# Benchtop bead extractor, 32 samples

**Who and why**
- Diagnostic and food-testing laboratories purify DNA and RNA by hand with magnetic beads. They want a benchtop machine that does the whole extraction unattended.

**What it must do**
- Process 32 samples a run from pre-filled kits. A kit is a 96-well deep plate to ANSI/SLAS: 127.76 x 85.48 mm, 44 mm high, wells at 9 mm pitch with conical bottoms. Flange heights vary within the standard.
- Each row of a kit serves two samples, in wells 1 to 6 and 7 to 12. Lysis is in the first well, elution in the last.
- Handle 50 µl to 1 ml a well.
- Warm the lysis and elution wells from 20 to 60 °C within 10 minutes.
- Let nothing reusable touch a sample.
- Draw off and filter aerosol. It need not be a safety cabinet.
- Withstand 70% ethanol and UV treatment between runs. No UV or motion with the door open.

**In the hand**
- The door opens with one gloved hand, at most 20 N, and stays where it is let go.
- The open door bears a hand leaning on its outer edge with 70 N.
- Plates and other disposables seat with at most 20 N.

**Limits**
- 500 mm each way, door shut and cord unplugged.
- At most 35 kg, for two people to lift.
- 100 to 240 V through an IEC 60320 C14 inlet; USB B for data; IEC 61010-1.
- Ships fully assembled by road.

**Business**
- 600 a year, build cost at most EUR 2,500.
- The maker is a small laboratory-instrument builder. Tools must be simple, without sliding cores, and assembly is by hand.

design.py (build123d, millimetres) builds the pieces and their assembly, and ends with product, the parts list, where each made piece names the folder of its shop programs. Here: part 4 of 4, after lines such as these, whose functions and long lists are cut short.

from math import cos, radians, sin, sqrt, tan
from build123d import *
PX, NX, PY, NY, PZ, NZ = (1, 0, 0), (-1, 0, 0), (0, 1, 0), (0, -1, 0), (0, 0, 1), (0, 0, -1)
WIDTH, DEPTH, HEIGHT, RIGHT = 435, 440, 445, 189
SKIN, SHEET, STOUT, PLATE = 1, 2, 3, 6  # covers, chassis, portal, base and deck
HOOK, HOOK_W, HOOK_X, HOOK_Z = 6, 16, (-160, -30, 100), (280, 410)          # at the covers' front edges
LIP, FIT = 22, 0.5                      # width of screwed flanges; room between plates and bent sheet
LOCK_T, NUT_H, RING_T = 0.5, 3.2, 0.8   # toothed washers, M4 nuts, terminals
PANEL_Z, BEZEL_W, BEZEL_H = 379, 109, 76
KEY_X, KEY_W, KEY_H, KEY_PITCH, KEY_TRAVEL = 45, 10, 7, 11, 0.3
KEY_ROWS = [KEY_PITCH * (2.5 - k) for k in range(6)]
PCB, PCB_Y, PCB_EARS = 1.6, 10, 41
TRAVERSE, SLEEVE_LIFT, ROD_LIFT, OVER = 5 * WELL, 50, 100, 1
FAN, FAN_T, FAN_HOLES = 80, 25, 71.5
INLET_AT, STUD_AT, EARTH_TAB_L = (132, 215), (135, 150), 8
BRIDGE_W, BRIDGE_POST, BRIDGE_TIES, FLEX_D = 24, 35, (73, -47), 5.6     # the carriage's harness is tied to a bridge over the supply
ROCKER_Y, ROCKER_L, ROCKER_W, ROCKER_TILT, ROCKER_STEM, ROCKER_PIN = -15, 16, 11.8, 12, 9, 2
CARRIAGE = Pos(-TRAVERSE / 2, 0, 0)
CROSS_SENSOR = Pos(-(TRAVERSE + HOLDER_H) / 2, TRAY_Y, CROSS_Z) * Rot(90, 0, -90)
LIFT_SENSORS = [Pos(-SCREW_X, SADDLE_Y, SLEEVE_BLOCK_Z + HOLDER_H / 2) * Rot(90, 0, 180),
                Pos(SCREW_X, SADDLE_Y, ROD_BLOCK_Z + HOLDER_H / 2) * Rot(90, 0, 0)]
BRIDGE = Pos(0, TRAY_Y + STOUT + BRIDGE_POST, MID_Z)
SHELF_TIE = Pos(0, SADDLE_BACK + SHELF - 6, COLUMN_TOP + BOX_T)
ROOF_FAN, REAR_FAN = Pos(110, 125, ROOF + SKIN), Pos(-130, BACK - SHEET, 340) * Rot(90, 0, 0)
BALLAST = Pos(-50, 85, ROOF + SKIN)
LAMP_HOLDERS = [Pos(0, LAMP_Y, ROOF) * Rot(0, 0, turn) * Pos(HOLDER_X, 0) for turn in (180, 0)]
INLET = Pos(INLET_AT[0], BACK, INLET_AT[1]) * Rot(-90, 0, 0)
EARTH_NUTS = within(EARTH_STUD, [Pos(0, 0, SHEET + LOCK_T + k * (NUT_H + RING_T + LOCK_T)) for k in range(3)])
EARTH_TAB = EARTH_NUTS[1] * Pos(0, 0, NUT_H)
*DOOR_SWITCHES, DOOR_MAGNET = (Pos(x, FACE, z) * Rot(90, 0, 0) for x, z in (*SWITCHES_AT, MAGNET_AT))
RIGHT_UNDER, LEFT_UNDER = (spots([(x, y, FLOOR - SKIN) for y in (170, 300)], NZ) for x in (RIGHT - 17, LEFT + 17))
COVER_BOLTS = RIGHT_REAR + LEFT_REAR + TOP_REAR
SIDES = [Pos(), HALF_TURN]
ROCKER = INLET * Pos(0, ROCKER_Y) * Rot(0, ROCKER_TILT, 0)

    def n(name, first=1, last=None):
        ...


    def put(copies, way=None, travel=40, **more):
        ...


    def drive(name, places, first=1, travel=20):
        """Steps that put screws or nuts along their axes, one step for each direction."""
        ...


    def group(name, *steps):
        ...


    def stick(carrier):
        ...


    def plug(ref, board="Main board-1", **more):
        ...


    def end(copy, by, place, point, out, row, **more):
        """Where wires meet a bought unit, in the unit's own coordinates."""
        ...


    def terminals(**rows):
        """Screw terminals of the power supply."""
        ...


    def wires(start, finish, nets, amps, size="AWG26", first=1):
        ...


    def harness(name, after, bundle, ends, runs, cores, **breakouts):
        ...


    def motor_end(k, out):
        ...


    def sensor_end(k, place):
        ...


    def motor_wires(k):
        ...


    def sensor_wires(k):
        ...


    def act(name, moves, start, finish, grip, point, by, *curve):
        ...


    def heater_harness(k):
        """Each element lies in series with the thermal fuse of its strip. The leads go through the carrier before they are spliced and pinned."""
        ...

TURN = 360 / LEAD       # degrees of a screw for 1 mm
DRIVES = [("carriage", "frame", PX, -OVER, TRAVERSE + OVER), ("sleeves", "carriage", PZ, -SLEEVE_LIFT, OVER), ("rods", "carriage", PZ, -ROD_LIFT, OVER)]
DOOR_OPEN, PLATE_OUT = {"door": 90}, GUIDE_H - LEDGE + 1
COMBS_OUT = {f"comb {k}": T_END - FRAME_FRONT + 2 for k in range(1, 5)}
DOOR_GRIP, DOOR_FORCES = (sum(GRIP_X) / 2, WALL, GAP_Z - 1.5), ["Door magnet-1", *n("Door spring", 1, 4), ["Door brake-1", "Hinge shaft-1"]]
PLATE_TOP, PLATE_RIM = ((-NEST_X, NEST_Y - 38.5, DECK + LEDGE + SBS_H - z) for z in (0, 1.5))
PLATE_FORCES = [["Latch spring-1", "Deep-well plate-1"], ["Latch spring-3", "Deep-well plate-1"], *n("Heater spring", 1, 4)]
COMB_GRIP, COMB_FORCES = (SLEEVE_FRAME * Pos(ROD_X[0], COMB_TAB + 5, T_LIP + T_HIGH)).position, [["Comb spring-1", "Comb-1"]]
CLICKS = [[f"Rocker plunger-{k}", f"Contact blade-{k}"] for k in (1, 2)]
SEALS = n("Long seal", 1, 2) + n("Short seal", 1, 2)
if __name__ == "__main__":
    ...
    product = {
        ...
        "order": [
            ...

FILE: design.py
            group("front", put("Front plate-1"), put(["Magnet washer-1", *n("Bumper", 1, 2)], NY), put("Door magnet-1", NY),
                  put("Magnet screw-1", NY), put("Magnet nut-1", PY), put(n("Door switch", 1, 2) + n("Door plunger", 1, 2), NY), *stick("Front plate-1"),
                  *[step for k, (side, way) in enumerate(zip(SIDES, (NX, PX)), 1) for step in (
                      group(f"side {k}", put(f"Side frame-{k}"), put(n("Side nut", 6 * k - 5, 6 * k), way), put(n("Chassis nut", 2 * k - 1, 2 * k), PZ)),
                      put(f"@side {k}", PY))],
                  put("Lock washer-1", PX), put(n("Side screw", 1, 3), PX), put(n("Side screw", 10, 12), NX), put("Cheek-1", PX), put(n("Cheek screw", 1, 6), NX),
                  group("door", put("Door backing-1"), put(n("Hinge leaf", 1, 2), NY), put(n("Leaf screw", 1, 4), PY),
                        put(n("Door spring", 1, 4) + ["Door brake-1"], NY), put(n("Brake screw", 1, 2), NY),
                        put("Hinge shaft-1", PX, 280), put("Hinge bracket-1", NX), put("Hinge bracket-2", PX), put(n("Shaft clip", 1, 2), NY),
                        put(n("Set screw", 1, 2), PY), put("Door-1", NY), put(n("Door screw", 1, 8), PY), put("Window-1", NY), put(SEALS[:2], PY), put(SEALS[2:], PY)),
                  put("@door", NY), put(n("Hinge anchor", 1, 2), PY), put(n("Bracket screw", 1, 4), PY),
                  group("fascia", put("Fascia-1"), put("Bezel-1", NY), put("Display-1", PY),
                        group("keys", put("Key board-1"), put(n("Key switch", 1, 6) + n("Key", 1, 6), NY)),
                        put("@keys", PY), put(n("Panel screw", 1, 7), PY)),
                  put(["@fascia", "Corner cap-1", "Pillar-1", "Sill-1"], NY, 160), put(n("Trim screw", 1, 13), PY)),
            put("@front", NY, 450), put("Lock washer-5", NZ), put(n("Chassis screw", 1, 4) + n("Anchor screw", 1, 2), NZ),
            group("rear", put("Rear panel-1"), put(n("Cover nut", 1, 7) + n("Unit nut", 7, 10) + ["Fan-1"], NY), put(n("Fan screw", 5, 8) + ["Earth stud-1"], PY),
                  put("Lock washer-6", NY), put("Earth nut-1", NY),
                  put(["Mains inlet-1", "Rocker-1", *n("Rocker spring", 1, 2), *CLICKS[0], *CLICKS[1]], PY), put(n("Inlet screw", 1, 2), PY),
                  *[put(copy, NY) for copy in ("Lock washer-7", "Earth nut-2", "Earth tab-1", "Lock washer-8", "Earth nut-3")], *stick("Rear panel-1")),
            put("@rear", PY, 60), put(n("Side screw", 4, 6), PX), put(n("Side screw", 7, 9), NX),
            *[put(f"{name} cover-1", path=[(0, HOOK + FIT, 0), away]) for name, away in (("Right", (40, 0, 0)), ("Left", (-70, 0, 0)), ("Top", (0, 0, 160)))],
            put(n("Lock washer", 2, 4) + n("Transit screw", 1, 2), PY), *drive("Cover screw", COVER_BOLTS + RIGHT_UNDER + LEFT_UNDER),
        ],
        "harnesses": [
            heater_harness(1), heater_harness(2),
            harness("Supply", "Portal screw-1", 4, {"J1": plug("J1"), "supply": terminals(plus=4, minus=2)}, [["supply", 150, "J1"]],
                    [["VIN", "J1.1", "supply.plus", "AWG16 red", 7], ["GND", "J1.2", "supply.minus", "AWG16 black", 7]]),
            harness("Traverse motor", "Portal screw-1", 2.7, {"J4": plug("J4"), "motor 1": motor_end(1, NY)},
                    [["motor 1", 85, "portal", 115, "right", 100, "J4"]], motor_wires(1)),
            harness("Traverse sensor", "Portal screw-1", 2.3, {"J7": plug("J7"), "sensor 1": sensor_end(1, CROSS_SENSOR)},
                    [["sensor 1", 40, "tray", 120, "J7"]], sensor_wires(1)),
            harness("Carriage", "Portal screw-1", FLEX_D,
                    {**{ref: plug(ref, keyed="label") for ref in ("J5", "J6", "J8", "J9")}, "motor 2": motor_end(2, PY), "motor 3": motor_end(3, PY),
                     **{f"sensor {k}": sensor_end(k, CARRIAGE * place) for k, place in enumerate(LIFT_SENSORS, 2)}},
                    [["motor 2", 55, "shelf"], ["motor 3", 55, "shelf"], ["sensor 2", 70, "saddle", 130, [-74, 248, 295], [-45, 252, 306], "shelf"],
                     ["sensor 3", 105, [29, 248, 295], [0, 252, 306], "shelf"], {"via": ["shelf", 140, "loop", 122, "drop", 55, "fork"], "cover": "braid"},
                     *[["fork", length, ref] for ref, length in (("J5", 68), ("J6", 74), ("J8", 64), ("J9", 66))]],
                    motor_wires(2) + motor_wires(3) + sensor_wires(2) + sensor_wires(3), fork={"at": (27, 372, 102), "along": NZ},
                    shelf={"tie": "Motor plate-1", "at": (CARRIAGE * SHELF_TIE * Pos(0, 0, FLEX_D / 2)).position, "along": PY},
                    **{name: {"tie": "Tie bridge-1", "at": (BRIDGE * Pos(BRIDGE_W / 2 - 4, SHEET + FLEX_D / 2, z)).position, "along": PZ}
                       for name, z in zip(("loop", "drop"), BRIDGE_TIES)}),
            *[harness(f"Lamp {k}", "UV lamp-1", 2.4,
                      {"ballast": end("Ballast-1", "lead", BALLAST, (x, -18, 10), NY, PX),
                       "holder": end(f"Lamp holder-{k}", "spring", LAMP_HOLDERS[k - 1], (0, 0, 4), PZ, PY, pitch=3)},
                      [run], wires("ballast", "holder", [f"CATHODE{k}A", f"CATHODE{k}B"], 0.16, "AWG24"))
              for k, x, run in ((1, -25, ["ballast", 55, "holder"]), (2, 25, ["ballast", 85, "lamp", 80, "holder"]))],
            harness("Roof", "Liner screw-1", 2.4,
                    {"J13": plug("J13"), "J14": plug("J14", keyed="label"), "ballast": end("Ballast-1", "lead", BALLAST, (0, 18, 10), PY, PX),
                     "fan": end("Filter fan-1", "lead", ROOF_FAN, (-FAN / 2, 25, 5), NX, PY)},
                    [["fan", 98, "fan lead", 88, "roof"], ["ballast", 90, "roof"], ["roof", 135, [-170, 150, 313], "wall top", 138, "wall foot", 148, "bay middle"],
                     ["bay middle", 150, "J13"], ["bay middle", 145, "J14"]],
                    wires("J13", "ballast", ["SHUT", "LAMP"], 0.35) + wires("J14", "fan", ["FANS", "BLOW"], 0.3)),
            harness("Panel", "Chassis screw-1", 4.2,
                    {**{ref: plug(ref, keyed="label") for ref in ("J10", "J11", "J12")}, "keys": plug("J1", "Key board-1"),
                     "display": end("Display-1", "JST PH 4", Pos(), (-30, PCB_Y + PCB + 7, PANEL_Z - 20), PY, PX),
                     **{f"switch {k}": end(f"Door switch-{k}", "spade 2.8", place, (0, 0, -22), NZ, PY, pitch=5) for k, place in enumerate(DOOR_SWITCHES, 1)}},
                    [["keys", 150, "panel"], ["display", 58, "panel"], ["switch 1", 80, "pillar top"], ["switch 2", 76, "pillar top"],
                     {"via": ["panel", 148, "corner", 92, "pillar top", 133, "pillar foot", 138, "bay front", 108, "bay side", 110, "bay rear"], "cover": "spiral"},
                     ["bay rear", 135, "J10"], ["bay rear", 125, "J11"], ["bay rear", 115, "J12"]],
                    wires("J10", "display", ["+5V", "TX1", "RX1", "GND"], 0.2) + wires("J11", "keys", [f"KEY{k}" for k in range(1, 7)] + ["GND"], 0.01)
                    + [["GUARD", "J12.1", "switch 1.1", "AWG26 red", 0.35], ["GUARD2", "switch 1.2", "switch 2.1", "AWG26 yellow", 0.35],
                       ["SHUT", "J12.2", "switch 2.2", "AWG26 black", 0.35]]),
            harness("Rear fan", "@rear", 1.7, {"J15": plug("J15"), "fan": end("Fan-1", "lead", REAR_FAN, (0, -FAN / 2, 5), NY, PX)},
                    [["fan", 53, "rear top", 135, "rear foot", 125, "J15"]], wires("J15", "fan", ["FANS", "GND"], 0.1)),
            harness("Earth", "Inlet screw-1", 2.4,
                    {"inlet": end("Mains inlet-1", "spade 4.8", INLET, (0, 14, -26), NZ, PX), "stud": end("Earth nut-1", "ring M4", EARTH_NUTS[0], (0, 0, NUT_H), NY, PZ)},
                    [["inlet", 100, "stud"]], [["PE", "inlet.1", "stud.1", "0.75 mm2 green-yellow"]]),
            # Screwed to the supply while the back is open, and pushed onto the rear panel's tabs before that is shut
            harness("Mains", "Portal screw-1", 4,
                    {"inlet": end("Mains inlet-1", "spade 4.8", INLET, (0, -12, -26), NZ, PX, pitch=12),
                     "tab": end("Earth tab-1", "spade 6.3", EARTH_TAB, (0, EARTH_TAB_L, 10), PZ, PX),
                     "supply": terminals(L=-4, N=-3), "supply earth": terminals(PE=-2)},
                    [["supply", 65, "mains", 145, "inlet"], ["supply earth", 50, "mains", 135, "tab"]],
                    [["L", "inlet.1", "supply.L", "0.75 mm2 brown", 2.2], ["N", "inlet.2", "supply.N", "0.75 mm2 blue", 2.2],
                     ["PE", "tab.1", "supply earth.PE", "0.75 mm2 green-yellow"]]),
        ],

        "spec": {
            "size": [WIDTH, DEPTH + 6, HEIGHT], "grams": 30000, "volts": 230, "watts": 200, "hot": dict.fromkeys(n("Heating element", 1, 8), 120),
            "mates": [["Deck-1", "SBS nest"], ["Deep-well plate-1", "SBS plate"], ["Deep-well plate-1", "wells 96"],
                      ["Rod frame-1", "pitch 9"], ["Heater strip-1", "pitch 9"]],
            "wetted": n("Comb", 1, 4) + n("Deep-well plate", 1, 2), "meets": ["water", "ethanol"], "range_c": [10, 95],
            "loads": [{"joint": "door", "newtons": 70}],
            "work": [{"drive": f"{name} screw", "by": "motor", "out": name, "travel": high - low, "newtons": 40, "rated": 160} for name, _, _, low, high in DRIVES],
            "acts": [
                act("switch on", "rocker", -2 * ROCKER_TILT, 0, "Rocker-1", (ROCKER * Pos(6, 0, 5)).position, n("Rocker spring", 1, 2) + CLICKS,
                    (-2 * ROCKER_TILT, 5), (-21, 4.9), (-ROCKER_TILT, 0.9), (-3, -3), (0, -3.2)),
                act("door", "door", 0, 90, "Door-1", DOOR_GRIP, DOOR_FORCES, (0, 12.5), (1, 4), (3, 3), (60, 0.7), (90, 1.3)),
                act("plate in nest", "plate 1", PLATE_OUT, 0, "Deep-well plate-1", PLATE_TOP, PLATE_FORCES,
                    (PLATE_OUT, 0), (10.5, 0), (9.5, 8), (8.5, 2), (7.5, 5), (6.5, 2.5), (1, 3.5), (0.7, 5), (0, 3.5)),
                act("slide comb in", "comb 1", COMBS_OUT["comb 1"], 0, "Comb-1", COMB_GRIP, COMB_FORCES, (COMBS_OUT["comb 1"], 0), (6, 0.2), (4.6, 2.5), (1.5, 1.5), (0, -0.5)),
                act("shut door", "door", 90, 0, "Door-1", DOOR_GRIP, DOOR_FORCES, (90, 2.1), (60, 2.7), (3, 0.4), (0, -9)),
                act("key press", "key 1", 0, KEY_TRAVEL, "Key-1", (KEY_X, -1, PANEL_Z + KEY_ROWS[0]), ["bought switch's dome"], (0, 0.5), (0.15, 2), (0.25, 1.2), (KEY_TRAVEL, 3)),
                act("pull comb out", "comb 1", 0, COMBS_OUT["comb 1"], "Comb-1", COMB_GRIP, COMB_FORCES, (0, 1), (0.6, 3), (3, 1.5), (6, 0.2), (COMBS_OUT["comb 1"], 0)),
                act("lift plate out", "plate 1", 0, PLATE_OUT, "Deep-well plate-1", PLATE_RIM, PLATE_FORCES,
                    (0, 5.5), (3, 5), (8.5, 3), (9, 0), (9.75, -0.7), (10.5, 0.8), (PLATE_OUT, 0.8)),
            ],
        },
        "show": [
            {"move": {"door": 90}, "seconds": 1.2},
            {"move": {"sleeves screw": -SLEEVE_LIFT * TURN}, "seconds": 0.7},
            {"move": {"rods screw": -ROD_LIFT * TURN}, "seconds": 0.7},
            {"move": {"sleeves screw": 0, "rods screw": (SLEEVE_LIFT - ROD_LIFT) * TURN}, "seconds": 0.5},
            {"move": {"carriage screw": TRAVERSE * TURN}, "seconds": 0.6},
            {"move": {"sleeves screw": -SLEEVE_LIFT * TURN, "rods screw": -ROD_LIFT * TURN}, "seconds": 0.5},
            {"move": {"rods screw": 0}, "seconds": 0.7},
        ],
    }
